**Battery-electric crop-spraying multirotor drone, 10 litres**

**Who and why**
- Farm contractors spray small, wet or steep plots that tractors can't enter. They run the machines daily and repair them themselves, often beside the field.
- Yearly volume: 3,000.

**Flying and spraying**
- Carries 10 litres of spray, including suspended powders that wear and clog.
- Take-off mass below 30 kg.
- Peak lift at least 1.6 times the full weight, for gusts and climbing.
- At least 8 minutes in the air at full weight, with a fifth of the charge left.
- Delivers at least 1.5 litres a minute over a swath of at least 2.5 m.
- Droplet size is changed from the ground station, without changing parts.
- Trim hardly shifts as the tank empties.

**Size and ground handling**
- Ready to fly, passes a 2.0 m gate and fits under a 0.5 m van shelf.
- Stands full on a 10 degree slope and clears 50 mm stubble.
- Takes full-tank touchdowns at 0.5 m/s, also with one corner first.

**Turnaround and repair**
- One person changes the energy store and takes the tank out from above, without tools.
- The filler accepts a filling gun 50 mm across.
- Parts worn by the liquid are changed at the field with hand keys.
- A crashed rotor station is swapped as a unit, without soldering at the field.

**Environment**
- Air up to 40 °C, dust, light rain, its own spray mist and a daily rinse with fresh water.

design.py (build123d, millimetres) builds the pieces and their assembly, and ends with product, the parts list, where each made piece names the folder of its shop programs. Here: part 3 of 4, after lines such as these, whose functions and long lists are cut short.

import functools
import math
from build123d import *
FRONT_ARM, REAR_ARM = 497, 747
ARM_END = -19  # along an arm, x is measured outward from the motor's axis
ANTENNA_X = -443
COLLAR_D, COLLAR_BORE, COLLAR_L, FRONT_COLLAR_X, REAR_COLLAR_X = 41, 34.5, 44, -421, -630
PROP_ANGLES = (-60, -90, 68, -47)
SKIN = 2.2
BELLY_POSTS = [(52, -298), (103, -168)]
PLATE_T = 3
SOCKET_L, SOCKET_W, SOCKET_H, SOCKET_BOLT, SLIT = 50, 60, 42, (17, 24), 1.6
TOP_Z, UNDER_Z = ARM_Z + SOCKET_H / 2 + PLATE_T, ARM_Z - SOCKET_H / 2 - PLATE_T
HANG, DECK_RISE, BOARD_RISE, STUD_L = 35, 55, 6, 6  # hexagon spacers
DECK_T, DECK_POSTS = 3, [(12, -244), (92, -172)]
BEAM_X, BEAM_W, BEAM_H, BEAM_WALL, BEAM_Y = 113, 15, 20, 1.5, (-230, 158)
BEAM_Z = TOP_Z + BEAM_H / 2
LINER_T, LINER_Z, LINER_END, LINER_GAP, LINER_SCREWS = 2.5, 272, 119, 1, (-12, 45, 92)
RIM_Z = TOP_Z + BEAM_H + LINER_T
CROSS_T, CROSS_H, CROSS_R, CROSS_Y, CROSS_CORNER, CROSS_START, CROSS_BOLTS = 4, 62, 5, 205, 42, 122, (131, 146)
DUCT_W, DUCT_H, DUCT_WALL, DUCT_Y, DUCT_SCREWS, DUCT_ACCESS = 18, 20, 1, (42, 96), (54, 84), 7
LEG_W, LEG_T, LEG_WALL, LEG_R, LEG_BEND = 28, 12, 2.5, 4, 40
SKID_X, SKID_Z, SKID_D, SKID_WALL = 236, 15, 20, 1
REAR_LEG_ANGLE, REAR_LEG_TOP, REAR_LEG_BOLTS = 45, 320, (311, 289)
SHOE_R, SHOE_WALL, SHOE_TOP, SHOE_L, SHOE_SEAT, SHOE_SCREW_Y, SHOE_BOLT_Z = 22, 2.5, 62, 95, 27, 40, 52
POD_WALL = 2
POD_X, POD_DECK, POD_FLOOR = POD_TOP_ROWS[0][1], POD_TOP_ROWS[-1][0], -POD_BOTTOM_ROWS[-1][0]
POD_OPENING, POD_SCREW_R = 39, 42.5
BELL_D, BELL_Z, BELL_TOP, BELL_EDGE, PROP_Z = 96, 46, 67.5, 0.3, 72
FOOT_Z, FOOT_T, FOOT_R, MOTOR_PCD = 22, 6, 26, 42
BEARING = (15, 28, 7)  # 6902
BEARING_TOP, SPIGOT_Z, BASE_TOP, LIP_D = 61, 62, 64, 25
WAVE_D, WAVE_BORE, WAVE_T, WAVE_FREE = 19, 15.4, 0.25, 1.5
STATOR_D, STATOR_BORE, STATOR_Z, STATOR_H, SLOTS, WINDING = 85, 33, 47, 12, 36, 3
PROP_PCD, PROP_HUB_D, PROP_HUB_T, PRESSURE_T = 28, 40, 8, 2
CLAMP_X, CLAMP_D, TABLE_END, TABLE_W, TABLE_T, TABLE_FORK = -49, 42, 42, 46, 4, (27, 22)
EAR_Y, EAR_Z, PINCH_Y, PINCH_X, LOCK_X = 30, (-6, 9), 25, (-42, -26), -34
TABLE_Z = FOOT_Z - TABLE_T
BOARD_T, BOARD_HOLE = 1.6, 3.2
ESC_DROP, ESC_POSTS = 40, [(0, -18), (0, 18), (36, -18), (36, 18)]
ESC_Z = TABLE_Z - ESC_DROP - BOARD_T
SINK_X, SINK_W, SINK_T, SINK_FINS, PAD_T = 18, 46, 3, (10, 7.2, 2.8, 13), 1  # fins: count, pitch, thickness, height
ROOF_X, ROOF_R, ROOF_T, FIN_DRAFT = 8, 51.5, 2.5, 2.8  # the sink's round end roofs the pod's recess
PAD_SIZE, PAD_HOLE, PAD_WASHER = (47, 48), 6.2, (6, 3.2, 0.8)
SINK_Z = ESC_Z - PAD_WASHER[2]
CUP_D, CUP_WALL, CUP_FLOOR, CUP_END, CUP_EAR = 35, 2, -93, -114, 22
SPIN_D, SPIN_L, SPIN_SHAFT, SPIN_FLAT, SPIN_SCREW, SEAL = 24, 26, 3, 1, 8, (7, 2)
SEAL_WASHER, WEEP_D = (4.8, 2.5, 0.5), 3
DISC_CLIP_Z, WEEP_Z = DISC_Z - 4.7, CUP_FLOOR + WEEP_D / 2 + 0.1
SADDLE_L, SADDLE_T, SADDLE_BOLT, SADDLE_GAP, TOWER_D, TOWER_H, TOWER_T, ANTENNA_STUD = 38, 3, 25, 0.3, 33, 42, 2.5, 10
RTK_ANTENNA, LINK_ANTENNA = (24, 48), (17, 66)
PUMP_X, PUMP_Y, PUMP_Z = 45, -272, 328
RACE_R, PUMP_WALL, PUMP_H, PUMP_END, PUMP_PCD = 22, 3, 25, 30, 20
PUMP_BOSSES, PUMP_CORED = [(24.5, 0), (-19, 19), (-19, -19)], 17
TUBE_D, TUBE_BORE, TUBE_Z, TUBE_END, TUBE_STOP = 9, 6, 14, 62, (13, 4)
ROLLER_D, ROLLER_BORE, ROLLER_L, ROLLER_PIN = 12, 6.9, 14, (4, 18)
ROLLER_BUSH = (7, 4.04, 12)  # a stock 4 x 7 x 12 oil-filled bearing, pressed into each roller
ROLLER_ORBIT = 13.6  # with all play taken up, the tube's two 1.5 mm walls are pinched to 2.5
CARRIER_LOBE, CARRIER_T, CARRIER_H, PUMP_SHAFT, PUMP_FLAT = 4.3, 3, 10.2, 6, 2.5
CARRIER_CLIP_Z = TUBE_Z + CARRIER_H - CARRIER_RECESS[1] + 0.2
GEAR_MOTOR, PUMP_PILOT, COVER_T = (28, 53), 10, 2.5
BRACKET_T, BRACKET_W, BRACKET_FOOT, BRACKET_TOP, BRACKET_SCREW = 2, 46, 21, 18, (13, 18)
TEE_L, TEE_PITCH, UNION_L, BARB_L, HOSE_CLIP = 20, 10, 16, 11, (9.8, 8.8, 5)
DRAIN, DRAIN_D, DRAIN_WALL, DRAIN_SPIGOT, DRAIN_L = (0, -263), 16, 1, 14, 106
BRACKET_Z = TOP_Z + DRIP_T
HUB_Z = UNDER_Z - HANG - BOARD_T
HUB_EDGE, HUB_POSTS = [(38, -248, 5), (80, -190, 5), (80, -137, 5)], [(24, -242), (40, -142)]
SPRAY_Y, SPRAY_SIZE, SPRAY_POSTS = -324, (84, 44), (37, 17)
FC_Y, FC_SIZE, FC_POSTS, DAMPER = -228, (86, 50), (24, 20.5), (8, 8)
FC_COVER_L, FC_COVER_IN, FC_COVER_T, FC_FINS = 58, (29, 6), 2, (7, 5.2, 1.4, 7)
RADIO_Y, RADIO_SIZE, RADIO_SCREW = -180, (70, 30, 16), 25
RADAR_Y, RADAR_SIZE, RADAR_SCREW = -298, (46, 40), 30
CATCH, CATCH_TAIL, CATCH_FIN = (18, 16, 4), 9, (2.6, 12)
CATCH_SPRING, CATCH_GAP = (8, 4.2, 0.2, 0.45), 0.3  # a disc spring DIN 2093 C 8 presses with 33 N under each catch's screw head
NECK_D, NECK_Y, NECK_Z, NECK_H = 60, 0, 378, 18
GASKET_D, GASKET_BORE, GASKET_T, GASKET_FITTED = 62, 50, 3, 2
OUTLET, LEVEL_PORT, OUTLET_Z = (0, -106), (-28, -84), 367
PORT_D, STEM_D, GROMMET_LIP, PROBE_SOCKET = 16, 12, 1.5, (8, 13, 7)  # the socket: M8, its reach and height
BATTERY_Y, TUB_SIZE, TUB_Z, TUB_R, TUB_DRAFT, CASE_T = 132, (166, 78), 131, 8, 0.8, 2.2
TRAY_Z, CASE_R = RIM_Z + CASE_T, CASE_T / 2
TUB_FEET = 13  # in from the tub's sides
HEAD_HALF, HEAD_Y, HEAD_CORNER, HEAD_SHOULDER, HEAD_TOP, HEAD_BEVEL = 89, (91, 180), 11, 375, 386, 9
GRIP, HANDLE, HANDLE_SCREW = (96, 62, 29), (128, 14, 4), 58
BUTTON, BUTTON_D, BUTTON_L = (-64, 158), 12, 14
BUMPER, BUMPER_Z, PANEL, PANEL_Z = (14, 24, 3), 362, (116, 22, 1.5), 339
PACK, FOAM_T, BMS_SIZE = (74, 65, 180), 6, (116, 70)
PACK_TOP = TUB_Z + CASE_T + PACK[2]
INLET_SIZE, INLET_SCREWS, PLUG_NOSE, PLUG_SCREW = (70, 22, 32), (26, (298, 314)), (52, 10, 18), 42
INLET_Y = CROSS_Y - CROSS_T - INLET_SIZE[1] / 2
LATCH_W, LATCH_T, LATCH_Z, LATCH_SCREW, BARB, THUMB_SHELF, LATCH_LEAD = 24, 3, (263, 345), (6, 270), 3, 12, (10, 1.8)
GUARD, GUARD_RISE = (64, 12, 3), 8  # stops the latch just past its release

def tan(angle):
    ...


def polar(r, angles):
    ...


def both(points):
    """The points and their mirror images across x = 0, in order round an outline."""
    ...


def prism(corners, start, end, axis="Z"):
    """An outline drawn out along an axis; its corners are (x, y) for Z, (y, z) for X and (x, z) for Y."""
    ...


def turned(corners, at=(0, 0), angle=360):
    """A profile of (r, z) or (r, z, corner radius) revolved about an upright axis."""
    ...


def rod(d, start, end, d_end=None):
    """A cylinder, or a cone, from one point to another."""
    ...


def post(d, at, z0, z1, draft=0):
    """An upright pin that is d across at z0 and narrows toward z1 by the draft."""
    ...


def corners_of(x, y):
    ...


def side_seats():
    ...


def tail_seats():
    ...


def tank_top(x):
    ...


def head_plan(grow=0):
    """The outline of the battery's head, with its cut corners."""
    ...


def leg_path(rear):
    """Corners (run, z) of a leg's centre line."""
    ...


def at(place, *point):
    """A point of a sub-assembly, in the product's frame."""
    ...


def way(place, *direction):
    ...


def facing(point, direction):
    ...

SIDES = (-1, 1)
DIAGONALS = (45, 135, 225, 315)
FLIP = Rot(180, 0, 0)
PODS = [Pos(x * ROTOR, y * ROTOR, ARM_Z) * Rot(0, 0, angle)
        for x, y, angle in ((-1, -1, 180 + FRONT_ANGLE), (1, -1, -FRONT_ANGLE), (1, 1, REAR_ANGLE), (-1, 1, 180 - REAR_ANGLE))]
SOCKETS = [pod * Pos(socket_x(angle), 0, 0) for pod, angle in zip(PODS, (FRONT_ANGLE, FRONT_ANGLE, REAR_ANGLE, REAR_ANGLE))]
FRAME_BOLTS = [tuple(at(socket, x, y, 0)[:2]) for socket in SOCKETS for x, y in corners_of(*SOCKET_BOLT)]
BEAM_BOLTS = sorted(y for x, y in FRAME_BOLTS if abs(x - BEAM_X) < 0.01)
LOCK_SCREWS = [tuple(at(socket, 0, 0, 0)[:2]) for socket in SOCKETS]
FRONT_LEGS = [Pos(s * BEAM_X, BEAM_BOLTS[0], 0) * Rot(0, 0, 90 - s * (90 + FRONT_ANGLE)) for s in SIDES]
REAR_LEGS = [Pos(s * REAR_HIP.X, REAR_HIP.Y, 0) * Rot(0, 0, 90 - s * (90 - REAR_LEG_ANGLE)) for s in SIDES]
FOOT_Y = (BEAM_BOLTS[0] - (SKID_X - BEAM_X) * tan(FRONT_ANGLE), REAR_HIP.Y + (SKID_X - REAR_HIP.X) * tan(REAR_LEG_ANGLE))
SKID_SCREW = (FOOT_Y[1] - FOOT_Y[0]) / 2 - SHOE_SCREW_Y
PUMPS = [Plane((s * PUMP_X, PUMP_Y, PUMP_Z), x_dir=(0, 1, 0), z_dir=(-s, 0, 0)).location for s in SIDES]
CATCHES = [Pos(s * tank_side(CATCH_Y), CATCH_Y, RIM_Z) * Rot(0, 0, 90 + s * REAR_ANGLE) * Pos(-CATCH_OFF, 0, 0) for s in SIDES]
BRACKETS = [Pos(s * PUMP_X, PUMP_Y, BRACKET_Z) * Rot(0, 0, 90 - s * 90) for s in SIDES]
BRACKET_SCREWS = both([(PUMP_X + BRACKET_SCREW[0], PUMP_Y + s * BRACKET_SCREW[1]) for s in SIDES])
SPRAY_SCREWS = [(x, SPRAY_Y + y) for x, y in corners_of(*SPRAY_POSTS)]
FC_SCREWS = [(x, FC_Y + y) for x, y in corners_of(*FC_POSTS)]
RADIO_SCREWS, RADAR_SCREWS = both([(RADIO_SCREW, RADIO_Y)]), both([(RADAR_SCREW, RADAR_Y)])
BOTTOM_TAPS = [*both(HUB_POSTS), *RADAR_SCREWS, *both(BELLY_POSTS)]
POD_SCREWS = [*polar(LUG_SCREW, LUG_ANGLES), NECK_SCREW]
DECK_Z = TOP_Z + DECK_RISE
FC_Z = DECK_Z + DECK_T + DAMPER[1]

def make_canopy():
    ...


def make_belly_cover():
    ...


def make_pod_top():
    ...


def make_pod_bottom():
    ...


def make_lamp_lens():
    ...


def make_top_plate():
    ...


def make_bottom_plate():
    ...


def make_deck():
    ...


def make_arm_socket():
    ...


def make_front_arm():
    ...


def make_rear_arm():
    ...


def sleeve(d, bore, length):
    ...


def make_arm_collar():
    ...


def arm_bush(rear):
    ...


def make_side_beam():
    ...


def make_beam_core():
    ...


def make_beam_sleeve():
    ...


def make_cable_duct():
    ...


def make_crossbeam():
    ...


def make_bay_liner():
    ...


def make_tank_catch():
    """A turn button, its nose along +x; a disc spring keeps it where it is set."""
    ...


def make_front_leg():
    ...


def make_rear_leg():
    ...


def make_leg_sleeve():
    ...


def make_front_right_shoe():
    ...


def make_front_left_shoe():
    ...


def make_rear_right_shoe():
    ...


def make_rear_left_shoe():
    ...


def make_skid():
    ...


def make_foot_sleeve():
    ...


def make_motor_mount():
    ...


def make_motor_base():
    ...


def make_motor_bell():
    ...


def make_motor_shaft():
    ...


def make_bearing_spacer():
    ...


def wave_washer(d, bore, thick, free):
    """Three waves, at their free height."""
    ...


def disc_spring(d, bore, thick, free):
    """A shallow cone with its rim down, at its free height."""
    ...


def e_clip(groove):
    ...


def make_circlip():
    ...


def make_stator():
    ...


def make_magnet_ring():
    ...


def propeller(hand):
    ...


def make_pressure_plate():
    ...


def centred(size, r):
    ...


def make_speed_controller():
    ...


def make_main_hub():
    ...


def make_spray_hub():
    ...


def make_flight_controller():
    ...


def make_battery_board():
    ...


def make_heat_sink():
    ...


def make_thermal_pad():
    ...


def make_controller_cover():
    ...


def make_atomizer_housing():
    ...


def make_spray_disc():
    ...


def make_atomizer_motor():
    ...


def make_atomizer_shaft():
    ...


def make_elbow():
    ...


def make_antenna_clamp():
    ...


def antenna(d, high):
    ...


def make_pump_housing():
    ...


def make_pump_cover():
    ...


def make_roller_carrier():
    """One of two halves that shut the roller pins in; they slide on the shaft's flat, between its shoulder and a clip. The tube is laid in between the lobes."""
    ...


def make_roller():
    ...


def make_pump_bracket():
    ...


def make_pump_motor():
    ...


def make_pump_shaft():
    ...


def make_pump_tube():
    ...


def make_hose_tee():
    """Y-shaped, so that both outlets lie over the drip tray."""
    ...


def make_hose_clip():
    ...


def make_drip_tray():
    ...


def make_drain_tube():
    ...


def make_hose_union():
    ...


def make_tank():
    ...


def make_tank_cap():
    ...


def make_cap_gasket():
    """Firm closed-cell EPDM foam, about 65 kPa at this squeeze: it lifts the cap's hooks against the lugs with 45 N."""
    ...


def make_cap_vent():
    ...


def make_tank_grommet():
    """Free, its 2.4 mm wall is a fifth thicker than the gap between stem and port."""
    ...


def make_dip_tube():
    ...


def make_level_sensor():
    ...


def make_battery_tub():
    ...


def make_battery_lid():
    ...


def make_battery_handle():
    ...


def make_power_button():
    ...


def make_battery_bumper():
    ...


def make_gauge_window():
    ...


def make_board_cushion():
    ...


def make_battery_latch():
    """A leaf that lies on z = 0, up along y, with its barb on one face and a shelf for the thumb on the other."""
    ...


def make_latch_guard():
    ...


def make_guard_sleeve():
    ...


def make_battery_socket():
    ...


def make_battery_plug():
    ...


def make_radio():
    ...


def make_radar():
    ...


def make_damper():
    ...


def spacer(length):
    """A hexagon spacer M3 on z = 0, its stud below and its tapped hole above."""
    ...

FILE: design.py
@functools.cache
def screw(kind, d, length):
    """ISO 4762 (cap), ISO 7380 (button), ISO 10642 (sunk) and thread-forming pan head (pan) screws."""
    r, tip = d / 2, [(0, -length), (0.38 * d, -length), (d / 2, 0.12 * d - length)]
    if kind == "cap":
        head, top, key = {2.5: 4.5, 3: 5.5, 4: 7, 5: 8.5}[d] / 2, d, {2.5: 2, 3: 2.5, 4: 3, 5: 4}[d]
        profile = [*tip, (r, 0), (head, 0), (head, 0.9 * d), (0.9 * head, top)]
    elif kind == "button":
        top, key = 0.55 * d, d / 2 + 0.5
        profile = [*tip, (r, 0), (0.95 * d, 0), (0.95 * d, 0.08 * d), (0.86 * d, 0.22 * d), (0.42 * d, top)]
    elif kind == "sunk":
        top, key = 0, d / 2 + 0.5
        profile = [*tip, (r, -0.62 * d), (1.12 * d, top)]
    else:
        top, key = 0.83 * d, 0.7 * d
        profile = [(0, -length), (0.1 * d, -length), (r, 0.8 * d - length), (r, 0), (0.95 * d, 0), (0.95 * d, 0.48 * d), (0.63 * d, top)]
    with BuildPart() as part:
        add(turned([*profile, (0, top)]))
        with BuildSketch(Plane.XY.offset(top)):
            RegularPolygon(key / 2, 6, major_radius=False)
        extrude(amount=-0.4 * d, mode=Mode.SUBTRACT)
    return part.part


@functools.cache
def nut(d):
    """ISO 10511 lock nuts, and the thin ISO 4035 nut of the antennas."""
    flats, high, crown = {3: (5.5, 2.4, 4), 4: (7, 3.2, 5), 5: (8, 4.7, 6.2), 10: (16, 5, 0)}[d]
    with BuildPart() as part:
        with BuildSketch():
            RegularPolygon(flats / 2, 6, major_radius=False)
        extrude(amount=high)
        if crown:
            add(rod(0.94 * flats, (0, 0, high), (0, 0, crown), 0.8 * flats))
        Hole(d / 2)
    return part.part


if __name__ == "__main__":
    def on(places, *inner):
        """Each of the inner places, in each of the places."""
        return [place * spot for place in places for spot in inner]

    def level(spots, z, turn=Location()):
        return [Pos(*spot, z) * turn for spot in spots]

    def copies(piece, places):
        return [place * piece for place in places]

    props = [Pos(pod.position) * Pos(0, 0, PROP_Z) * Rot(0, 0, angle) for pod, angle in zip(PODS, PROP_ANGLES)]
    bearings = on(PODS, Pos(0, 0, FOOT_Z), Pos(0, 0, BEARING_TOP - BEARING[2]))
    saddles = on(PODS[2:], Pos(ANTENNA_X, 0, 0), Pos(ANTENNA_X, 0, 0) * FLIP)
    saddle_bolts = [(ANTENNA_X, side * SADDLE_BOLT) for side in SIDES]
    collars = [pod * Pos(x, 0, 0) * Rot(0, -90, 0) for pod, x in zip(PODS, (FRONT_COLLAR_X, FRONT_COLLAR_X, REAR_COLLAR_X, REAR_COLLAR_X))]
    shoes = [Pos(s * SKID_X, y, 0) * Rot(0, 0, turn) for s in SIDES for y, turn in zip(FOOT_Y, (0, 180))]
    ankles = [leg_place * Pos(leg_path(rear)[-1][0], 0, SHOE_BOLT_Z) * Rot(0, 90, 0) for pair in zip(FRONT_LEGS, REAR_LEGS) for rear, leg_place in enumerate(pair)]
    hips = on(REAR_LEGS, *[Pos(0, 0, z) * Rot(0, -90, 0) for z in REAR_LEG_BOLTS])
    corner_bolts, beam_bolts = ([(s * BEAM_X, y) for s in SIDES] for y in BEAM_BOLTS)
    leg_bolts = [tuple(at(place, -2 * SOCKET_BOLT[0], 0, 0)[:2]) for place in FRONT_LEGS]
    socket_bolts = [p for p in FRAME_BOLTS if all(math.dist(p, q) > 1 for q in corner_bolts + beam_bolts + leg_bolts)]
    cross_bolts = [facing((s * BEAM_X, y, BEAM_Z), (s, 0, 0)) for s in SIDES for y in CROSS_BOLTS]
    latch_screws = [facing((x, CROSS_Y + LATCH_T, z), (0, 1, 0)) for x, z in both([LATCH_SCREW])]
    socket_screws, guard_screws = ([facing((s * INLET_SCREWS[0], CROSS_Y, z), (0, 1, 0)) for s in SIDES] for z in INLET_SCREWS[1])
    skid_bolts = [facing((s * SKID_X, sum(FOOT_Y) / 2 + end * SKID_SCREW, SKID_Z), (s, 0, 0)) for s in SIDES for end in SIDES]
    bushes = [pod * facing((ARM_END - x, 0, 0), (end, 0, 0)) for pod, length in zip(PODS, (FRONT_ARM, FRONT_ARM, REAR_ARM, REAR_ARM)) for x, end in ((0, 1), (length, -1))]
    cap = Pos(0, NECK_Y, NECK_Z + NECK_H + GASKET_FITTED)
    probe_z = tank_top(LEVEL_PORT[0]) + GROMMET_LIP
    roller_spots = polar(ROLLER_ORBIT, (0, 120, 240))
    port_x, port_y, port_rise = PUMP_X - TUBE_Z, PUMP_Y + TUBE_END, RACE_R - TUBE_D / 2
    head_y, handle_z = sum(HEAD_Y) / 2, HEAD_TOP - HANDLE[2]
    handle_screws = both([(HANDLE_SCREW, head_y)])

    def head_facet(k, z):
        """The middle of the kth side of the battery's head at a height."""
        def middle(high):
            plan = head_plan(-(high - TRAY_Z) * tan(1))
            return (Vector(*plan[k][:2], high) + Vector(*plan[k - 1][:2], high)) / 2, Vector(*plan[k][:2]) - Vector(*plan[k - 1][:2])
        (point, along), (above, _) = middle(z), middle(z + 1)
        return Plane(point, x_dir=along, z_dir=along.cross(above - point)).location

    assembly = Compound(children=[
        Location() * make_canopy(),  # Canopy-1
        Location() * make_belly_cover(),  # Belly cover-1
        *copies(screw("pan", 2.9, 9.5), [seat.offset(0.03).location for seat in side_seats()]),  # Side screw
        *copies(screw("pan", 2.9, 16), [seat.offset(0.01).location for seat in tail_seats()]),  # Tail screw
        Pos(0, 0, UNDER_Z) * make_bottom_plate(),  # Bottom plate-1
        Pos(0, 0, TOP_Z - PLATE_T) * make_top_plate(),  # Top plate-1
        *copies(make_arm_socket(), SOCKETS),  # Arm socket
        *copies(make_side_beam(), [Pos(s * BEAM_X, 0, BEAM_Z) for s in SIDES]),  # Side beam
        *copies(make_beam_core(), [Pos(s * BEAM_X, 0, BEAM_Z) for s in SIDES]),  # Beam core
        *copies(make_beam_sleeve(), level(corner_bolts + beam_bolts, TOP_Z + BEAM_WALL)),  # Beam sleeve
        *copies(screw("cap", 5, 55), level(socket_bolts, TOP_Z)),  # Socket bolt
        *copies(screw("cap", 5, 70), level(leg_bolts, TOP_Z)),  # Leg bolt
        *copies(screw("cap", 5, 75), level(beam_bolts, TOP_Z + BEAM_H)),  # Beam bolt
        *copies(screw("cap", 5, 90), level(corner_bolts, TOP_Z + BEAM_H)),  # Corner bolt
        *copies(nut(5), level(socket_bolts + beam_bolts, UNDER_Z, FLIP) + level(leg_bolts + corner_bolts, UNDER_Z - LEG_T, FLIP)),  # Frame nut
        Location() * make_crossbeam(),  # Crossbeam-1
        *copies(screw("button", 4, 25), on(cross_bolts, Pos(0, 0, BEAM_W / 2))),  # Crossbeam bolt
        *copies(nut(4), on(cross_bolts, Pos(0, 0, -BEAM_W / 2 - CROSS_T) * FLIP)),  # Crossbeam nut
        Location() * make_bay_liner(),  # Bay liner-1
        *copies(screw("pan", 3.5, 13), level(both([(BEAM_X, y) for y in LINER_SCREWS]), RIM_Z)),  # Liner screw
        *copies(make_tank_catch(), CATCHES),  # Tank catch
        *copies(disc_spring(*CATCH_SPRING), on(CATCHES, Pos(0, 0, CATCH[2] + CATCH_GAP / 2))),  # Catch washer
        *copies(screw("button", 4, 16), on(CATCHES, Pos(0, 0, CATCH[2] + CATCH_GAP))),  # Catch screw
        *copies(nut(4), on(CATCHES, Pos(0, 0, -LINER_T) * FLIP)),  # Catch nut
        *copies(make_cable_duct(), [Pos(s * BEAM_X, 0, TOP_Z - DUCT_H / 2) for s in SIDES]),  # Cable duct
        *copies(screw("pan", 2.9, 9.5), level(both([(BEAM_X, y) for y in DUCT_SCREWS]), TOP_Z - DUCT_WALL, FLIP)),  # Duct screw
        *copies(make_front_leg(), FRONT_LEGS),  # Front leg
        *copies(make_rear_leg(), REAR_LEGS),  # Rear leg
        *copies(make_leg_sleeve(), level(leg_bolts + corner_bolts, UNDER_Z - LEG_T) + on(hips, Pos(0, 0, -LEG_T / 2))),  # Leg sleeve
        *copies(screw("button", 5, 25), on(hips, Pos(0, 0, LEG_T / 2 + CROSS_T))),  # Hip bolt
        *copies(nut(5), on(hips, Pos(0, 0, -LEG_T / 2) * FLIP)),  # Hip nut
        shoes[0] * make_front_right_shoe(),  # Front right shoe-1
        shoes[1] * make_rear_right_shoe(),  # Rear right shoe-1
        shoes[2] * make_front_left_shoe(),  # Front left shoe-1
        shoes[3] * make_rear_left_shoe(),  # Rear left shoe-1
        *copies(make_skid(), [Pos(s * SKID_X, sum(FOOT_Y) / 2, SKID_Z) for s in SIDES]),  # Skid
        *copies(make_foot_sleeve(), on(shoes, Pos(0, SHOE_L, SKID_Z) * Rot(90, 0, 0))),  # Foot sleeve
        *copies(screw("button", 3, 30), on(skid_bolts, Pos(0, 0, SKID_D / 2 + SHOE_WALL))),  # Skid bolt
        *copies(nut(3), on(skid_bolts, Pos(0, 0, -SKID_D / 2 - SHOE_WALL) * FLIP)),  # Skid nut
        *copies(screw("button", 4, 25), on(ankles, Pos(0, 0, LEG_T / 2 + SHOE_WALL))),  # Shoe bolt
        *copies(nut(4), on(ankles, Pos(0, 0, -LEG_T / 2 - SHOE_WALL) * FLIP)),  # Shoe nut
        *copies(make_front_arm(), PODS[:2]),  # Front arm
        *copies(make_rear_arm(), PODS[2:]),  # Rear arm
        *copies(arm_bush(False), bushes[:4]),  # Arm bush
        *copies(arm_bush(True), bushes[4:]),  # Rear arm bush
        *copies(make_arm_collar(), collars),  # Arm collar
        *copies(screw("button", 3, 8), level(LOCK_SCREWS, TOP_Z)),  # Arm lock screw

        *copies(make_motor_mount(), PODS),  # Motor mount
        *copies(screw("cap", 4, 16), on(PODS, *level([(x, PINCH_Y) for x in PINCH_X], EAR_Z[0], FLIP))),  # Pinch screw
        *copies(screw("button", 3, 5), on(PODS, Pos(LOCK_X, 0, -CLAMP_D / 2) * FLIP)),  # Mount lock screw
        *copies(make_motor_base(), PODS),  # Motor base
        *copies(screw("cap", 4, 10), on(PODS, *level(polar(MOTOR_PCD / 2, DIAGONALS), TABLE_Z, FLIP))),  # Motor screw
        *copies(make_stator(), on(PODS, Pos(0, 0, STATOR_Z))),  # Stator
        *copies(sleeve(BEARING[1], 19.6, BEARING[2]), bearings),  # Bearing outer ring
        *copies(sleeve(19.2, BEARING[0], BEARING[2]), bearings),  # Bearing inner ring
        *copies(make_bearing_spacer(), on(PODS, Pos(0, 0, FOOT_Z + BEARING[2]))),  # Bearing spacer
        *copies(make_motor_shaft(), PODS),  # Motor shaft
        *copies(make_motor_bell(), on(props, Pos(0, 0, -PROP_Z))),  # Motor bell
        *copies(make_magnet_ring(), on(PODS, Pos(0, 0, BELL_Z))),  # Magnet ring
        *copies(wave_washer(WAVE_D, WAVE_BORE, WAVE_T, WAVE_FREE), on(PODS, Pos(0, 0, (BEARING_TOP + SPIGOT_Z) / 2))),  # Wave washer
        *copies(make_circlip(), on(PODS, Pos(0, 0, FOOT_Z - 1))),  # Circlip
        *copies(propeller(1), props[::2]),  # Propeller CCW
        *copies(propeller(-1), props[1::2]),  # Propeller CW
        *copies(make_pressure_plate(), on(props, Pos(0, 0, PROP_HUB_T))),  # Pressure plate
        *copies(screw("button", 4, 16), on(props, *level(polar(PROP_PCD / 2, DIAGONALS), PROP_HUB_T + PRESSURE_T))),  # Propeller screw
        *copies(make_pod_top(), PODS),  # Pod top
        *copies(screw("cap", 3, 6), on(PODS, *level(polar(POD_SCREW_R, DIAGONALS), POD_DECK - POD_WALL, FLIP))),  # Pod top screw
        *copies(make_pod_bottom(), PODS),  # Pod bottom
        *copies(screw("pan", 2.9, 9.5), on(PODS, *level(POD_SCREWS, -1.5 * POD_WALL, FLIP))),  # Pod screw
        *copies(make_lamp_lens(), PODS),  # Lamp lens
        *copies(spacer(ESC_DROP), on(PODS, *level(ESC_POSTS, TABLE_Z, FLIP))),  # Controller spacer
        *copies(make_speed_controller(), on(PODS, Pos(0, 0, ESC_Z))),  # Speed controller
        *copies(make_thermal_pad(), on(PODS, Pos(0, 0, ESC_Z - PAD_T))),  # Thermal pad
        *copies(sleeve(*PAD_WASHER), on(PODS, *level(ESC_POSTS, ESC_Z, FLIP))),  # Pad washer
        *copies(make_heat_sink(), on(PODS, Pos(0, 0, SINK_Z) * FLIP)),  # Heat sink
        *copies(screw("cap", 3, 12), on(PODS, *level(ESC_POSTS[:2], SINK_Z - SINK_T, FLIP), *level(ESC_POSTS[2:], SINK_Z - SINK_T - ROOF_T, FLIP))),  # Heat sink screw
        *copies(make_atomizer_housing(), PODS),  # Atomizer housing
        *copies(screw("pan", 2.9, 9.5), on(PODS, *level(both([(CUP_EAR, 0)]), POD_FLOOR + POD_WALL))),  # Atomizer screw
        *copies(make_atomizer_motor(), on(PODS, Pos(0, 0, CUP_FLOOR))),  # Atomizer motor
        *copies(make_atomizer_shaft(), PODS),  # Atomizer shaft
        *copies(sleeve(*SEAL_WASHER), on(PODS, *level(both([(SPIN_SCREW, 0)]), CUP_FLOOR - 3, FLIP))),  # Sealing washer
        *copies(screw("cap", 2.5, 8), on(PODS, *level(both([(SPIN_SCREW, 0)]), CUP_FLOOR - 3 - SEAL_WASHER[2], FLIP))),  # Atomizer motor screw
        *copies(sleeve(SEAL[0], SPIN_SHAFT, SEAL[1]), on(PODS, Pos(0, 0, CUP_FLOOR - SEAL[1]))),  # Shaft seal
        *copies(make_spray_disc(), PODS),  # Spray disc
        *copies(e_clip(2.3), on(PODS, Pos(0, 0, DISC_CLIP_Z))),  # Disc clip
        *copies(make_elbow(), PODS),  # Hose elbow
        *copies(make_antenna_clamp(), saddles),  # Antenna clamp
        *copies(antenna(*RTK_ANTENNA), on(saddles[::2], Pos(0, 0, TOWER_H))),  # RTK antenna
        *copies(antenna(*LINK_ANTENNA), on(saddles[1::2], Pos(0, 0, TOWER_H))),  # Link antenna
        *copies(nut(10), on(saddles, Pos(0, 0, TOWER_H - TOWER_T) * FLIP)),  # Antenna nut
        *copies(screw("cap", 3, 14), on(PODS[2:], *level(saddle_bolts, 4))),  # Clamp screw
        *copies(nut(3), on(PODS[2:], *level(saddle_bolts, -4, FLIP))),  # Clamp nut
        *copies(spacer(HANG), level(BOTTOM_TAPS, UNDER_Z, FLIP)),  # Belly spacer
        Pos(0, 0, HUB_Z) * make_main_hub(),  # Main hub-1
        *copies(screw("cap", 3, 8), level(both(HUB_POSTS), HUB_Z, FLIP)),  # Hub screw
        Pos(0, RADAR_Y, UNDER_Z - HANG) * make_radar(),  # Height radar-1
        *copies(screw("cap", 3, 8), level(RADAR_SCREWS, UNDER_Z - HANG - 2, FLIP)),  # Radar screw
        *copies(screw("cap", 3, 8), level(both(BELLY_POSTS), UNDER_Z - HANG - SKIN, FLIP)),  # Belly screw
        *copies(spacer(BOARD_RISE), level(SPRAY_SCREWS, TOP_Z)),  # Board spacer
        Pos(0, SPRAY_Y, TOP_Z + BOARD_RISE) * make_spray_hub(),  # Spray hub-1
        *copies(screw("cap", 3, 6), level(SPRAY_SCREWS, TOP_Z + BOARD_RISE + BOARD_T)),  # Spray hub screw
        *copies(spacer(DECK_RISE), level(both(DECK_POSTS), TOP_Z)),  # Deck spacer
        Pos(0, 0, DECK_Z) * make_deck(),  # Deck-1
        *copies(screw("cap", 3, 8), level(both(DECK_POSTS), DECK_Z + DECK_T)),  # Deck screw
        Pos(0, RADIO_Y, DECK_Z + DECK_T) * make_radio(),  # Radio-1
        *copies(screw("button", 3, 8), level(RADIO_SCREWS, DECK_Z, FLIP)),  # Radio screw
        *copies(make_damper(), level(FC_SCREWS, DECK_Z + DECK_T)),  # Damper
        Pos(0, FC_Y, FC_Z) * make_flight_controller(),  # Flight controller-1
        Pos(0, FC_Y, FC_Z + BOARD_T) * make_controller_cover(),  # Controller cover-1
        *copies(screw("cap", 3, 8), level(FC_SCREWS, FC_Z + BOARD_T + FC_COVER_T)),  # Controller screw
        Pos(0, 0, TOP_Z) * make_drip_tray(),  # Drip tray-1
        Pos(*DRAIN, TOP_Z - PLATE_T - DRAIN_L) * make_drain_tube(),  # Drain tube-1
        *copies(make_pump_bracket(), BRACKETS),  # Pump bracket
        *copies(screw("cap", 3, 8), level(BRACKET_SCREWS, BRACKET_Z + BRACKET_T)),  # Bracket screw
        *copies(make_pump_motor(), PUMPS),  # Pump motor
        *copies(make_pump_shaft(), PUMPS),  # Pump shaft
        *copies(make_pump_housing(), PUMPS),  # Pump housing
        *copies(screw("sunk", 3, 10), on(PUMPS, *level(both([(PUMP_PCD / 2, 0)]), PUMP_WALL))),  # Pump screw
        *copies(make_roller_carrier(), on(PUMPS, Pos(0, 0, TUBE_Z - CARRIER_H), Pos(0, 0, TUBE_Z + CARRIER_H) * FLIP)),  # Roller carrier
        *copies(post(ROLLER_PIN[0], (0, 0), 0, ROLLER_PIN[1]), on(PUMPS, *level(roller_spots, TUBE_Z - ROLLER_PIN[1] / 2))),  # Roller pin
        *copies(make_roller(), on(PUMPS, *level(roller_spots, TUBE_Z - ROLLER_L / 2))),  # Roller
        *copies(sleeve(*ROLLER_BUSH), on(PUMPS, *level(roller_spots, TUBE_Z - ROLLER_BUSH[2] / 2))),  # Roller bush
        *copies(e_clip(4), on(PUMPS, Pos(0, 0, CARRIER_CLIP_Z))),  # Carrier clip
        *copies(make_pump_tube(), on(PUMPS, Pos(0, 0, TUBE_Z))),  # Pump tube
        *copies(make_pump_cover(), on(PUMPS, Pos(0, 0, PUMP_H))),  # Pump cover
        *copies(screw("pan", 2.9, 9.5), on(PUMPS, *level(PUMP_BOSSES, PUMP_H + COVER_T))),  # Pump cover screw
        *copies(make_hose_tee(), [Pos(s * port_x, port_y, PUMP_Z - port_rise) for s in SIDES]),  # Hose tee
        *copies(make_hose_clip(), [Pos(s * port_x, port_y - BARB_L / 2, PUMP_Z + end * port_rise) for s in SIDES for end in SIDES]),  # Hose clip
        *copies(make_hose_union(), [Pos(s * port_x, port_y, PUMP_Z + port_rise) for s in SIDES]),  # Hose union
        Location() * make_tank(),  # Tank-1
        cap * make_tank_cap(),  # Tank cap-1
        cap * Pos(0, 0, -GASKET_T) * make_cap_gasket(),  # Cap gasket-1
        cap * make_cap_vent(),  # Cap vent-1
        *copies(make_tank_grommet(), [Pos(x, y, tank_top(x)) for x, y in (OUTLET, LEVEL_PORT)]),  # Tank grommet
        Pos(*OUTLET) * make_dip_tube(),  # Dip tube-1
        Pos(*LEVEL_PORT, probe_z) * make_level_sensor(),  # Level sensor-1
        Pos(0, INLET_Y, 0) * make_battery_socket(),  # Battery socket-1
        *copies(screw("button", 4, 8), socket_screws),  # Battery socket screw
        Pos(0, CROSS_Y, 0) * Rot(90, 0, 0) * make_battery_latch(),  # Battery latch-1
        *copies(screw("button", 3, 12), latch_screws),  # Latch screw
        *copies(nut(3), on(latch_screws, Pos(0, 0, -LATCH_T - CROSS_T) * FLIP)),  # Latch nut
        *copies(make_guard_sleeve(), guard_screws),  # Guard sleeve
        Pos(0, CROSS_Y + GUARD_RISE, INLET_SCREWS[1][1]) * Rot(-90, 0, 0) * make_latch_guard(),  # Latch guard-1
        *copies(screw("button", 4, 20), on(guard_screws, Pos(0, 0, GUARD_RISE + GUARD[2]))),  # Guard screw
        Location() * make_battery_tub(),  # Battery tub-1
        *copies(prism(centred(PACK, 3), -PACK[2], 0), [Pos(s * (PACK[0] / 2 + 0.1), BATTERY_Y, PACK_TOP) for s in SIDES]),  # Cell pack
        Pos(0, BATTERY_Y, PACK_TOP) * make_board_cushion(),  # Board cushion-1
        Pos(0, BATTERY_Y, PACK_TOP + FOAM_T) * make_battery_board(),  # Battery board-1
        Pos(0, INLET_Y, TRAY_Z) * make_battery_plug(),  # Battery plug-1
        *copies(screw("button", 3, 8), level(both([(PLUG_SCREW, INLET_Y)]), RIM_Z, FLIP)),  # Plug screw
        Location() * make_battery_lid(),  # Battery lid-1
        Pos(*BUTTON, HEAD_TOP) * make_power_button(),  # Power button-1
        Pos(0, head_y, handle_z) * make_battery_handle(),  # Battery handle-1
        *copies(screw("button", 4, 12), level(handle_screws, handle_z + HANDLE[2])),  # Handle screw
        *copies(nut(4), level(handle_screws, handle_z - CASE_T, FLIP)),  # Handle nut
        *copies(make_battery_bumper(), [head_facet(k, BUMPER_Z) for k in (1, 3, 5, 7)]),  # Battery bumper
        head_facet(0, PANEL_Z) * make_gauge_window(),  # Gauge window-1
        *copies(rod(12, (0, 0, 0), (0, 0, -4), 10.1), level([(x, BATTERY_Y + y) for x, y in corners_of(*(size / 2 - TUB_FEET for size in TUB_SIZE))], TUB_Z)),  # Battery foot
    ])

    RED, BLACK, ANODISED = "#d81e1a paint", "black plastic", "black anodised"
    AL, NYLON = "aluminium 6061-T6", "PA6-GF30"
    # Lens and gauge window are smoked and let light through, and the tank's HDPE is UV-stabilised
    made = {
        "Canopy": ("PC-ABS", RED), "Belly cover": ("PC-ABS", RED), "Pod top": ("PC-ABS", RED), "Pod bottom": ("PC-ABS", RED), "Lamp lens": ("PC", "#222226 plastic"),
        "Bottom plate": (AL, ANODISED), "Top plate": (AL, ANODISED), "Deck": (AL, ANODISED), "Arm socket": (AL, ANODISED), "Side beam": (AL, ANODISED),
        "Crossbeam": ("aluminium 5052-H32", ANODISED), "Bay liner": (NYLON, BLACK), "Cable duct": ("PVC", BLACK), "Beam sleeve": (AL, "aluminium"), "Leg sleeve": (AL, "aluminium"),
        "Beam core": ("PA6", BLACK), "Latch guard": (AL, ANODISED), "Guard sleeve": (AL, "aluminium"),
        "Front leg": (AL, ANODISED), "Rear leg": (AL, ANODISED), "Skid": (AL, "grey anodised aluminium"), "Foot sleeve": ("rubber EPDM", "black rubber"),
        **{f"{corner} shoe": (NYLON, BLACK) for corner in ("Front right", "Rear right", "Front left", "Rear left")},
        "Front arm": (AL, ANODISED), "Rear arm": (AL, ANODISED), "Arm collar": ("rubber EPDM", "black rubber"), "Motor mount": (AL, ANODISED),
        "Motor base": ("aluminium A380", RED), "Motor bell": ("aluminium A380", RED), "Motor shaft": ("stainless steel 316", "stainless steel"),
        "Bearing spacer": (AL, "aluminium"), "Pressure plate": ("aluminium 5052-H32", "aluminium"),
        "Heat sink": ("aluminium A380", "aluminium"), "Thermal pad": ("silicone", "grey rubber"), "Controller cover": ("aluminium 6063-T6", "aluminium"),
        **{name: ("FR4", "green plastic") for name in ("Speed controller", "Main hub", "Spray hub", "Flight controller", "Battery board")},
        "Atomizer housing": (NYLON, BLACK), "Spray disc": ("acetal (POM)", BLACK), "Antenna clamp": (NYLON, BLACK),
        "Pump bracket": ("aluminium 5052-H32", "aluminium"), "Pump housing": (NYLON, BLACK), "Pump cover": (NYLON, BLACK),
        "Roller carrier": (NYLON, "grey plastic"), "Roller": ("acetal (POM)", "white plastic"),
        "Tank": ("HDPE", "#e4e6e2 plastic"), "Tank cap": ("PP", BLACK), "Cap gasket": ("foam", "white foam"),
        "Battery tub": ("PC-ABS V0", "#333436 plastic"), "Battery lid": ("PC-ABS V0", "#8e9092 plastic"), "Battery handle": (AL, ANODISED),
        "Battery bumper": ("rubber EPDM", "black rubber"), "Gauge window": ("PC", "#141416 plastic"), "Board cushion": ("foam", "black foam"),
        "Battery latch": ("acetal (POM)", BLACK), "Tank catch": (NYLON, BLACK), "Drip tray": (NYLON, BLACK), "Drain tube": ("PVC", BLACK),
    }
    # Screws in tapped metal carry a threadlocking patch.
    standard = {
        "ISO4762 M5x55": ["Socket bolt"], "ISO4762 M5x70": ["Leg bolt"], "ISO4762 M5x75": ["Beam bolt"], "ISO4762 M5x90": ["Corner bolt"], "ISO7380 M5x25": ["Hip bolt"],
        "ISO4762 M4x16": ["Pinch screw"], "ISO4762 M4x10": ["Motor screw"], "ISO7380 M4x25": ["Crossbeam bolt", "Shoe bolt"], "ISO7380 M4x16": ["Propeller screw", "Catch screw"],
        "ISO7380 M4x12": ["Handle screw"], "ISO7380 M4x20": ["Guard screw"], "ISO7380 M4x8": ["Battery socket screw"], "ISO4762 M3x14": ["Clamp screw"],
        "ISO4762 M3x12": ["Heat sink screw"], "ISO4762 M3x8": ["Hub screw", "Radar screw", "Belly screw", "Deck screw", "Controller screw", "Bracket screw"],
        "ISO4762 M3x6": ["Pod top screw", "Spray hub screw"], "ISO4762 M2.5x8": ["Atomizer motor screw"], "ISO10642 M3x10": ["Pump screw"],
        "ISO7380 M3x30": ["Skid bolt"], "ISO7380 M3x12": ["Latch screw"], "ISO7380 M3x8": ["Plug screw", "Radio screw", "Arm lock screw"], "ISO7380 M3x5": ["Mount lock screw"],
        "TAPPING 2.9x9.5": ["Duct screw", "Side screw", "Atomizer screw", "Pump cover screw", "Pod screw"], "TAPPING 2.9x16": ["Tail screw"],
        "TAPPING 3.5x13": ["Liner screw"], "DIN6799 2.3": ["Disc clip"], "DIN6799 4": ["Carrier clip"],
        "ISO7040 M5": ["Frame nut", "Hip nut"], "ISO10511 M4": ["Crossbeam nut", "Shoe nut", "Handle nut", "Catch nut"], "ISO10511 M3": ["Clamp nut", "Latch nut", "Skid nut"],
        "ISO4035 M10x0.75": ["Antenna nut"], "ISO2338 4x18": ["Roller pin"], "BEARING 6902": ["Bearing outer ring", "Bearing inner ring"], "FOOT 12x4": ["Battery foot"],
    }

    def thread(male, d, start, end, pitch=None):
        return {"male": male, "d": d, "pitch": pitch or {2.5: 0.45, 3: 0.5, 4: 0.7}[d], "from": start, "to": end}

    def tapped(d, spots, z0, z1):
        return [thread(False, d, (*spot, z0), (*spot, z1)) for spot in spots]

    def unit(name, material, finish, grams, threads=(), **more):
        return {"bought": name, "material": material, "finish": finish, "grams": grams, **({"threads": threads} if threads else {}), **more}

    def pillar(length):
        threads = [thread(True, 3, (0, 0, 0), (0, 0, -STUD_L)), *tapped(3, [(0, 0)], length, max(length - 8, 1))]
        return unit(f"hexagon spacer M3 x {length}, male-female, aluminium", AL, "aluminium", round(0.07 * length, 1), threads)

    LIFT = "frameless brushless outrunner motor 85 x 12, 36 slots 42 magnets, 95 rpm/V, 44.4 V 2100 W peak"
    SPIN = "brushless atomizer motor 24 x 26, 44.4 V 35 W, 16000 rpm"
    PUMP = "planetary gear motor 28 mm 10:1 with Hall sensor, 44.4 V 30 W, 500 rpm"
    INLET = "blade battery connector 60 V 200 A with two signal contacts, floating"
    stud = [thread(True, ANTENNA_STUD, (0, 0, 0), (0, 0, -9), 0.75)]
    pieces = {name: {"folder": name.lower().replace(" ", "_"), "material": material, "finish": finish} for name, (material, finish) in made.items()}
    pieces |= {name: {"bought": size, **({"finish": "stainless steel"} if size.startswith(("ISO", "TAP")) else {})} for size, names in standard.items() for name in names}
    pieces |= {
        "Stator": unit(LIFT, "electrical steel M270-35A", "copper", 390), "Magnet ring": unit(LIFT, "steel C45", "nickel", 95),
        "Wave washer": unit("wave spring washer 15.4 x 19 x 0.25, 1.5 high", "stainless spring steel 301", "stainless steel", 0.2, flexible=True),
        "Catch washer": unit("disc spring washer DIN 2093 C 8, 4.2 x 8 x 0.2, 0.45 high", "stainless spring steel 301", "stainless steel", 0.06, flexible=True),
        "Arm bush": unit("ribbed cable bush for 33 mm tube ends", "PA6", BLACK, 1.5), "Pad washer": unit("insulating washer 3.2 x 6 x 0.8", "FR4", "green plastic", 0.03),
        "Rear arm bush": unit("ribbed cable bush for 32 mm tube ends", "PA6", BLACK, 1.5),
        "Hose clip": unit("stepless ear clamp 10 x 5", "stainless steel 304", "stainless steel", 0.9),
        "Power button": unit("snap-in momentary push button 12 mm, IP67, 60 V 0.1 A, with leads", "PA6", BLACK, 4),
        "Sealing washer": unit("sealing washer M2.5, nylon", "PA6", "white plastic", 0.01), "Tank grommet": unit("grommet 12 x 16 x 2 FKM", "rubber FKM", "black rubber", 1.4),
        "Circlip": unit("circlip DIN 471 15 x 1", "spring steel", "blackened steel", 0.7, flexible=True),
        "Propeller CCW": unit("carbon propeller 31 x 10.4 inch, anticlockwise", "carbon fibre", "#56585b plastic", 125),
        "Propeller CW": unit("carbon propeller 31 x 10.4 inch, clockwise", "carbon fibre", "#56585b plastic", 125),
        "Controller spacer": pillar(ESC_DROP), "Belly spacer": pillar(HANG), "Deck spacer": pillar(DECK_RISE), "Board spacer": pillar(BOARD_RISE),
        "Atomizer motor": unit(SPIN, AL, ANODISED, 44, tapped(2.5, both([(SPIN_SCREW, 0)]), 0, 5)), "Atomizer shaft": unit(SPIN, "stainless steel 420", "stainless steel", 3),
        "Shaft seal": unit("rotary lip seal 3 x 7 x 2 FKM", "rubber FKM", "black rubber", 0.1),
        "Hose elbow": unit("push-in restrictor elbow 6 mm with 0.2 bar anti-drip check valve, 1.2 mm orifice, 5 mm stem", NYLON, BLACK, 4),
        "Hose tee": unit("push-in Y tee 6 mm with 6 mm barb", "acetal (POM)", "white plastic", 5),
        "Hose union": unit("push-in union 8 mm with 6 mm barb", "acetal (POM)", "white plastic", 3),
        "RTK antenna": unit("helical RTK GNSS antenna, stud mount, with lead", "ASA", BLACK, 25, stud),
        "Link antenna": unit("2.4 GHz stub antenna, stud mount, with lead", "ASA", BLACK, 18, stud),
        "Height radar": unit("24 GHz radar altimeter, CAN, 12 V 1.5 W", "PC", BLACK, 60),
        "Radio": unit("two-antenna RTK receiver with 2.4 GHz data radio, 5 V 2 W", AL, ANODISED, 55, tapped(3, both([(RADIO_SCREW, 0)]), 0, 6)),
        "Damper": unit("anti-vibration mount 8 x 8 M3, male-female, damped silicone gel, 1 N/mm", "silicone", "black rubber", 1.2,
                       [thread(True, 3, (0, 0, 0), (0, 0, -5)), *tapped(3, [(0, 0)], DAMPER[1], 2.5)]),
        "Pump motor": unit(PUMP, "steel DC01", "zinc steel", 165, tapped(3, both([(PUMP_PCD / 2, 0)]), -BRACKET_T, -BRACKET_T - 7)),
        "Pump shaft": unit(PUMP, "stainless steel 420", "stainless steel", 8),
        "Roller bush": unit("oil-filled sintered bronze plain bearing 4 x 7 x 12", "sintered bronze", "bronze", 2),
        "Pump tube": unit("two-stop peristaltic pump tube 9 x 6", "TPE", "#e6d9a8 plastic", 8, tube=TUBE_D),
        "Cap vent": unit("push-in breather vent 8 mm", "PP", "grey plastic", 1),
        "Dip tube": unit("dip tube with strainer and twin 8 mm quick coupling", "PP", BLACK, 25),
        "Level sensor": unit("capacitive level probe 270 mm, 5 V, M8 socket", "PP", BLACK, 25),
        "Battery socket": unit(INLET, "PA6-GF30 V0", BLACK, 85, [thread(False, 4, (x, INLET_SIZE[1] / 2, z), (x, INLET_SIZE[1] / 2 - 5.6, z))
                                                                 for x, z in both([(INLET_SCREWS[0], z) for z in INLET_SCREWS[1]])]),
        "Battery plug": unit("blade battery plug 60 V 200 A with two signal contacts", "PA6-GF30 V0", BLACK, 45, tapped(3, both([(PLUG_SCREW, 0)]), 0, 6)),
        "Cell pack": unit("lithium polymer pouch cells 6S 22.2 V 16 Ah with balance lead and thermistor", "lithium polymer", "#b9bdc2 plastic", 1990),
    }

    def some(name, count, k=1):
        """The kth set of so many copies."""
        return [f"{name}-{(k - 1) * count + i}" for i in range(1, count + 1)]

    def put(names, direction=None, travel=30, **more):
        return {"put": [names] if isinstance(names, str) else names, **({"from": list(direction), "travel": travel} if direction else {}), **more}

    def drive_in(name, places, travel=30, first=1, sign=1):
        """Screws or nuts that each come along their own axis."""
        return [put(f"{name}-{i}", way(place, 0, 0, sign), travel) for i, place in enumerate(places, first)]

    UP, DOWN, AFT, FORE = (0, 0, 1), (0, 0, -1), (0, 1, 0), (0, -1, 0)
    arms = ["Front arm-1", "Front arm-2", "Rear arm-1", "Rear arm-2"]
    blades = ["Propeller CCW-1", "Propeller CW-1", "Propeller CCW-2", "Propeller CW-2"]
    battery = ["Battery tub-1", *some("Cell pack", 2), "Board cushion-1", "Battery board-1", "Battery plug-1", *some("Plug screw", 2), "Battery lid-1", "Battery handle-1",
               *some("Handle screw", 2), *some("Handle nut", 2), *some("Battery bumper", 4), "Gauge window-1", "Power button-1", *some("Battery foot", 4)]
    bodies = {"frame": ["Bottom plate-1"], "battery": battery, "cap": ["Tank cap-1", "Cap vent-1", "Cap gasket-1"]}
    joints, rollers, drives, arm_steps, pod_steps, prop_steps, pump_steps, skid_steps, antenna_steps = [], [], [], [], [], [], [], [], []
    joins = [["Tank-1", "Bay liner-1", "snap"], *([name, "Tank-1", "snap"] for name in some("Tank grommet", 2)),
             ["Dip tube-1", "Tank grommet-1", "press"], ["Level sensor-1", "Tank grommet-2", "press"], ["Cap vent-1", "Tank cap-1", "snap"],
             ["Cap gasket-1", "Tank cap-1", "press"],
             ["Battery lid-1", "Battery tub-1", "glue"], ["Battery board-1", "Board cushion-1", "glue"], ["Gauge window-1", "Battery lid-1", "glue"],
             ["Power button-1", "Battery lid-1", "snap"], ["Drain tube-1", "Drip tray-1", "glue"],
             *([pack, other, "glue"] for pack in some("Cell pack", 2) for other in ("Battery tub-1", "Board cushion-1")),
             *([name, "Battery lid-1", "glue"] for name in some("Battery bumper", 4)), *([name, "Battery tub-1", "glue"] for name in some("Battery foot", 4))]

    for k, (pod, tube, blade) in enumerate(zip(PODS, arms, blades), 1):
        outer, inner = some("Bearing outer ring", 2, k), some("Bearing inner ring", 2, k)
        liners = some("Arm bush", 2, k) if k < 3 else some("Rear arm bush", 2, k - 2)
        base, bell, shaft, out, back = f"Motor base-{k}", f"Motor bell-{k}", f"Motor shaft-{k}", way(pod, 1, 0, 0), way(pod, -1, 0, 0)
        bodies[f"rotor {k}"] = [bell, shaft, f"Magnet ring-{k}", *inner, f"Wave washer-{k}", f"Circlip-{k}", blade, f"Pressure plate-{k}", *some("Propeller screw", 4, k)]
        bodies[f"disc {k}"] = [f"Atomizer shaft-{k}", f"Spray disc-{k}"]
        joints += [{"name": f"{what} {k}", "type": "hinge", "on": "frame", "moves": f"{what} {k}", "at": at(pod, 0, 0, z), "axis": UP if k % 2 else DOWN}
                   for what, z in (("rotor", STATOR_Z), ("disc", CUP_FLOOR))]
        drives += [{"joint": f"rotor {k}", "by": [f"Stator-{k}", f"Magnet ring-{k}"], "rated": 2.5, "peak": 5, "speed": 3500 * 6},
                   {"joint": f"disc {k}", "by": [f"Atomizer motor-{k}", f"Atomizer shaft-{k}"], "rated": 0.015, "peak": 0.02, "speed": 16000 * 6}]
        joins += [*([ring, base, "press"] for ring in outer), [shaft, bell, "press"], [f"Magnet ring-{k}", bell, "glue"], [f"Stator-{k}", base, "glue"],
                  *([bush, tube, "press"] for bush in liners), [f"Disc clip-{k}", f"Atomizer shaft-{k}", "snap"],
                  [f"Circlip-{k}", shaft, "snap"], [f"Motor mount-{k}", tube, "clamp"], [f"Arm socket-{k}", tube, "clamp"],
                  [f"Arm collar-{k}", tube, "press"], [f"Lamp lens-{k}", f"Pod top-{k}", "glue"], [f"Spray disc-{k}", f"Atomizer shaft-{k}", "press"],
                  [f"Shaft seal-{k}", f"Atomizer housing-{k}", "press"], [f"Hose elbow-{k}", f"Atomizer housing-{k}", "glue"]]
        arm_steps += [
            {"group": f"bell {k}", "steps": [put(bell), put(f"Magnet ring-{k}", DOWN), put(shaft, UP, 70), put(f"Wave washer-{k}", DOWN, 60)]},
            {"group": f"tube {k}", "steps": [put(tube), put(liners[0], out), put(liners[1], back)]},
            {"group": f"arm {k}", "steps": [
                put(base), put([outer[1], inner[1]], DOWN, 50), put(f"Bearing spacer-{k}", DOWN, 50), put([outer[0], inner[0]], DOWN), put(f"Stator-{k}", UP),
                put(f"@bell {k}", UP, 60), put(f"Circlip-{k}", DOWN), put(f"Pod top-{k}", DOWN, 50), put(some("Pod top screw", 4, k), DOWN, 50),
                put(f"Motor mount-{k}", DOWN, 50), put(some("Motor screw", 4, k), DOWN, 60), put(f"@tube {k}", back, 90), put(f"Mount lock screw-{k}", DOWN),
                put(some("Pinch screw", 2, k), DOWN, 40), put(some("Controller spacer", 4, k), DOWN, 50), put(f"Speed controller-{k}", DOWN), put(f"Thermal pad-{k}", DOWN),
                put(some("Pad washer", 4, k), DOWN), put(f"Heat sink-{k}", DOWN), put(some("Heat sink screw", 4, k), DOWN), put(f"Arm collar-{k}", back, 160)]},
            put(f"@arm {k}", out, 200), put(f"Arm lock screw-{k}", UP, 50)]
        pod_steps += [
            {"group": f"atomizer {k}", "steps": [
                put(f"Atomizer housing-{k}"), put(f"Shaft seal-{k}", UP, 60), put([f"Atomizer motor-{k}", f"Atomizer shaft-{k}"], UP, 90),
                put(some("Sealing washer", 2, k), DOWN, 45), put(some("Atomizer motor screw", 2, k), DOWN, 45), put(f"Spray disc-{k}", DOWN),
                put(f"Disc clip-{k}", back, 10), put(f"Hose elbow-{k}", way(pod, 0, -1, 0)),
                put(f"Pod bottom-{k}", UP), put(some("Atomizer screw", 2, k), UP, 70)]},
            put(f"Lamp lens-{k}", DOWN, 20), put(f"@atomizer {k}", DOWN, 60), put(some("Pod screw", 3, k), DOWN, 70)]
        prop_steps += [put(blade, UP), put(f"Pressure plate-{k}", UP), put(some("Propeller screw", 4, k), UP)]

    for k, (pump, hand) in enumerate(zip(PUMPS, ("right", "left")), 1):
        carriers, pins, inboard, outboard = some("Roller carrier", 2, k), some("Roller pin", 3, k), way(pump, 0, 0, 1), way(pump, 0, 0, -1)
        bodies[f"pump {k}"] = [f"Pump shaft-{k}", *carriers, *pins, f"Carrier clip-{k}"]
        for i, spot in enumerate(roller_spots, 3 * k - 2):
            bodies[f"roller {i}"] = [f"Roller-{i}", f"Roller bush-{i}"]
            joins.append([f"Roller bush-{i}", f"Roller-{i}", "press"])
            pump_steps.append({"group": f"bushed roller {i}", "steps": [put(f"Roller-{i}"), put(f"Roller bush-{i}", inboard)]})
            rollers.append({"name": f"roller {i}", "type": "hinge", "on": f"pump {k}", "moves": f"roller {i}", "at": at(pump, *spot, TUBE_Z), "axis": [1, 0, 0]})
        joints.append({"name": f"pump {k}", "type": "hinge", "on": "frame", "moves": f"pump {k}", "at": at(pump, 0, 0, 0), "axis": [1, 0, 0]})
        # The spray hub drives each pump forward only; it can't draw the hoses empty
        drives.append({"joint": f"pump {k}", "by": [f"Pump motor-{k}", f"Pump shaft-{k}"], "rated": 0.4, "peak": 0.8, "speed": 500 * 6})
        joins += [[f"Carrier clip-{k}", f"Pump shaft-{k}", "snap"], *([f"{fitting}-{k}", f"Pump tube-{k}", "press"] for fitting in ("Hose tee", "Hose union")),
                  *([clip, f"Pump tube-{k}", "crimp"] for clip in some("Hose clip", 2, k))]
        pump_steps += [
            {"group": f"rollers {k}", "steps": [put(carriers[0]), put(pins, inboard), *(put(f"@bushed roller {3 * k - i}", inboard) for i in (2, 1, 0)), put(carriers[1], inboard)]},
            {"group": f"pump unit {k}", "steps": [
                put(f"Pump bracket-{k}"), put([f"Pump motor-{k}", f"Pump shaft-{k}"], outboard, 60), put(f"Pump housing-{k}", inboard), put(some("Pump screw", 2, k), inboard, 40),
                put(f"@rollers {k}", inboard), put(f"Carrier clip-{k}", path=[way(pump, -9, 0, 0), way(pump, 0, 0, 30)]), put(f"Pump tube-{k}", in_place="threaded"),
                put(f"Pump cover-{k}", inboard), put(some("Pump cover screw", 3, k), inboard),
                put(some("Hose clip", 2, k), AFT), put([f"Hose tee-{k}", f"Hose union-{k}"], AFT)]},
            put(f"@pump unit {k}", UP, 80)]
        bodies[f"catch {k}"] = [f"Tank catch-{k}"]
        feet, pair = some("Foot sleeve", 2, k), (f"Front {hand} shoe-1", f"Rear {hand} shoe-1")
        joins += [[foot, name, "press"] for foot, name in zip(feet, pair)]
        for end, foot, name, direction in zip(("front", "rear"), feet, pair, (AFT, FORE)):
            skid_steps.append({"group": f"{end} shoe {k}", "steps": [put(name), put(foot, direction, 50)]})
        skid_steps += [{"group": f"skid {k}", "steps": [put(f"Skid-{k}"), put(f"@front shoe {k}", FORE, 80), put(f"@rear shoe {k}", AFT, 80)]},
                       put(f"@skid {k}", DOWN, 40)]
        for i, name, direction, other in ((2 * k - 1, f"RTK antenna-{k}", UP, DOWN), (2 * k, f"Link antenna-{k}", DOWN, UP)):
            joins.append([f"Antenna clamp-{i}", f"Rear arm-{k}", "clamp"])
            antenna_steps += [{"group": f"antenna {i}", "steps": [put(f"Antenna clamp-{i}"), put(name, direction), put(f"Antenna nut-{i}", other, 50)]}, put(f"@antenna {i}", direction)]

    order = [
        put("Bottom plate-1"), put(some("Arm socket", 4), UP), put("Top plate-1", UP), put(some("Side beam", 2), UP), put(some("Front leg", 2), DOWN),
        put(some("Beam sleeve", 4), UP), put(some("Leg sleeve", 4), DOWN), put(some("Beam core", 2), AFT, 190),
        put([*some("Socket bolt", 10), *some("Leg bolt", 2), *some("Beam bolt", 2), *some("Corner bolt", 2)], UP, 100),
        *arm_steps, put(some("Frame nut", 16), DOWN, 12),  # the nuts draw the slit sockets shut on the arms
        put("Crossbeam-1", UP, 80), *drive_in("Crossbeam bolt", cross_bolts), *drive_in("Crossbeam nut", cross_bolts, 12, sign=-1),
        put(some("Rear leg", 2), AFT), *drive_in("Leg sleeve", hips, 15, 5, -1), *drive_in("Hip bolt", hips), *drive_in("Hip nut", hips, 15, sign=-1),
        *skid_steps, *drive_in("Skid bolt", skid_bolts, 40), *drive_in("Skid nut", skid_bolts, 12, sign=-1), *drive_in("Shoe bolt", ankles), *drive_in("Shoe nut", ankles, 12, sign=-1),
        put("Battery latch-1", AFT), put(some("Latch screw", 2), AFT), put(some("Latch nut", 2), FORE),
        put("Battery socket-1", FORE), put(some("Battery socket screw", 2), AFT), put(some("Guard sleeve", 2), AFT), put("Latch guard-1", AFT), put(some("Guard screw", 2), AFT),
        put(some("Cable duct", 2), DOWN), put(some("Duct screw", 4), DOWN),
        put("Bay liner-1", UP, 70), put(some("Liner screw", 6), UP),
        put(some("Belly spacer", 10), DOWN), put("Main hub-1", DOWN), put(some("Hub screw", 4), DOWN), put("Height radar-1", DOWN), put(some("Radar screw", 2), DOWN),
        *antenna_steps, put(some("Clamp screw", 4), UP), put(some("Clamp nut", 4), DOWN), put("Drip tray-1", UP), put("Drain tube-1", DOWN, 110),
        *pump_steps, put(some("Bracket screw", 4), UP, 60), put(some("Board spacer", 4), UP), put("Spray hub-1", UP, 60), put(some("Spray hub screw", 4), UP),
        *pod_steps, put(some("Deck spacer", 4), UP, 70),
        {"group": "deck", "steps": [put("Deck-1"), put("Radio-1", UP), put(some("Radio screw", 2), DOWN), put(some("Damper", 4), UP)]}, put("@deck", UP),
        put(some("Deck screw", 4), UP), put("Flight controller-1", UP), put("Controller cover-1", UP), put(some("Controller screw", 4), UP),
        {"group": "cap", "steps": [put("Tank cap-1"), put("Cap vent-1", UP), put("Cap gasket-1", DOWN)]},
        {"group": "tank", "steps": [put("Tank-1"), put(some("Tank grommet", 2), UP), put(["Dip tube-1", "Level sensor-1"], UP, 320)]},
        put("@tank", UP, 340), *(put(f"Tank catch-{k}", path=[way(place, -10, 0, 0), [0, 0, 60]]) for k, place in enumerate(CATCHES, 1)),
        put(some("Catch washer", 2), UP, 60), put(some("Catch screw", 2), UP, 60),
        *(put(f"Catch nut-{k}", path=[[0, 0, -10], way(place, -20, 0, 0), [0, 0, 80]]) for k, place in enumerate(CATCHES, 1)),
        put("@cap", UP, turn={"at": at(cap, 0, 0, 0), "axis": UP, "angle": 90}),
        put("Belly cover-1", path=[[0, 0, -60]]), put(some("Belly screw", 4), DOWN, 40), put("Canopy-1", UP, 150),
        *drive_in("Side screw", [seat.location for seat in side_seats()], 15), *drive_in("Tail screw", [seat.location for seat in tail_seats()], 20), *prop_steps,

        {"group": "battery lid", "steps": [
            put("Battery lid-1"), put("Battery handle-1", UP), put(some("Handle screw", 2), UP), put(some("Handle nut", 2), DOWN, 60), put("Gauge window-1", FORE),
            put("Power button-1", UP), *drive_in("Battery bumper", [head_facet(k, BUMPER_Z) for k in (1, 3, 5, 7)])]},
        {"group": "battery pack", "steps": [
            put("Battery tub-1"), put("Cell pack-1", UP, 200), put("Cell pack-2", UP, 200), put("Board cushion-1", UP), put("Battery plug-1", UP), put(some("Plug screw", 2), DOWN),
            put("Battery board-1", UP), put("@battery lid", UP, 60), put(some("Battery foot", 4), DOWN)]},
        put("@battery pack", UP, 280),
    ]

    # Rails: VBAT, 44.4 V from the two packs through the battery board's switches, its two 100 A fuses and the blade connector to the main hub:
    #   68 A in a hover, 96 A in a climb, 189 A for seconds. ARM1 to ARM4, from the hub's 60 A fuses by XT60 to each speed controller, which limits itself to 50 A.
    #   VSPRAY, 44.4 V from the main hub's 3 A fuse to the spray hub. +12V, 1 A from the main hub's fused converter to flight controller and radar.
    #   +5V, 2 A from the flight controller to the radio, and 1 A on the spray hub for its sensors. Each board makes its own 3.3 V and gate supply.
    # Lift motor: its speed controller's bridge, "Motor" leads. Atomizer: that board's small bridge, "Atomizer" leads. Both are fed and commanded through "Arm".
    #   Both are timed by their back EMF, and their hands are set in the controller.
    # Pump motor and its Hall sensor: spray hub, "Pump". Level sensor: spray hub, "Level probe". Radar: "Radar". Antennas: radio, "RTK lead" and "Link lead".
    # One CAN bus of twisted pairs joins all boards; at its 250 kbit/s the arms' stubs of under 1 m need no terminators.
    # The battery goes in dead; its button ("Button") precharges and switches on every rail, and cuts them again. In flight the pilot's transmitter stops the motors.
    def socket(board_name, number):
        return {"board": board_name, "ref": f"J{number}"}

    def lead(copy, point, out, row=(1, 0, 0), by="lead", **more):
        return {"on": copy, "by": by, "at": list(point), "out": list(out), "row": list(row), **more}

    def hold(point, along, tie=None):
        return {"at": list(point), "along": list(along), **({"tie": tie} if tie else {})}

    def wires(start, end, size, *cores, first=1):
        """Wires from pin to like pin; a core is (net, colour, amps). AWG26 is PTFE, as JST GH contacts take 1 mm of insulation at most."""
        kind = "PTFE" if size == "AWG26" else "silicone"
        return [[net, f"{start}.{k + first}", f"{end}.{k + 1}", f"{size} {kind} {colour}", amps] for k, (net, colour, amps) in enumerate(cores)]

    def link(name, after, start, end, route, size, cores, cover=None, **holds):
        """A harness of one run."""
        return {"name": name, "after": after, "ends": {"a": start, "b": end}, "holds": holds, "wires": wires("a", "b", size, *cores),
                "runs": [{"via": ["a", *route, "b"], **({"cover": cover} if cover else {})}]}

    def cable(name, after, start, end, route, kind, d, **holds):
        """A harness that is one ready-made cable or hose."""
        return {"name": name, "after": after, "ends": {"a": start, "b": end}, "holds": holds, "runs": [["a", *route, "b"]],
                "cables": [{"kind": kind, "d": d, "from": "a", "to": "b"}]}

    HUB, SPRAY, PILOT_BOARD, BMS = "Main hub-1", "Spray hub-1", "Flight controller-1", "Battery board-1"
    CAN = [("CANH", "yellow", 0.05), ("CANL", "green", 0.05)]
    power = lambda rail, amps: [("GND", "black", amps), (rail, "red", amps)]
    bus = lambda rail, amps: [(rail, "red", amps), *CAN, ("GND", "black", amps)]
    phases = lambda prefix, amps: [(prefix + phase, colour, amps) for phase, colour in zip("UVW", ("yellow", "blue", "orange"))]

    def screened(start, end, cores, first=1):
        return {"kind": f"{len(cores)}x0.08 screened twisted-pair cable", "d": 2.4, "from": start, "to": end,
                "cores": [[net, str(k + first), str(k + 1), colour, amps] for k, (net, colour, amps) in enumerate(cores)]}

    harnesses = []
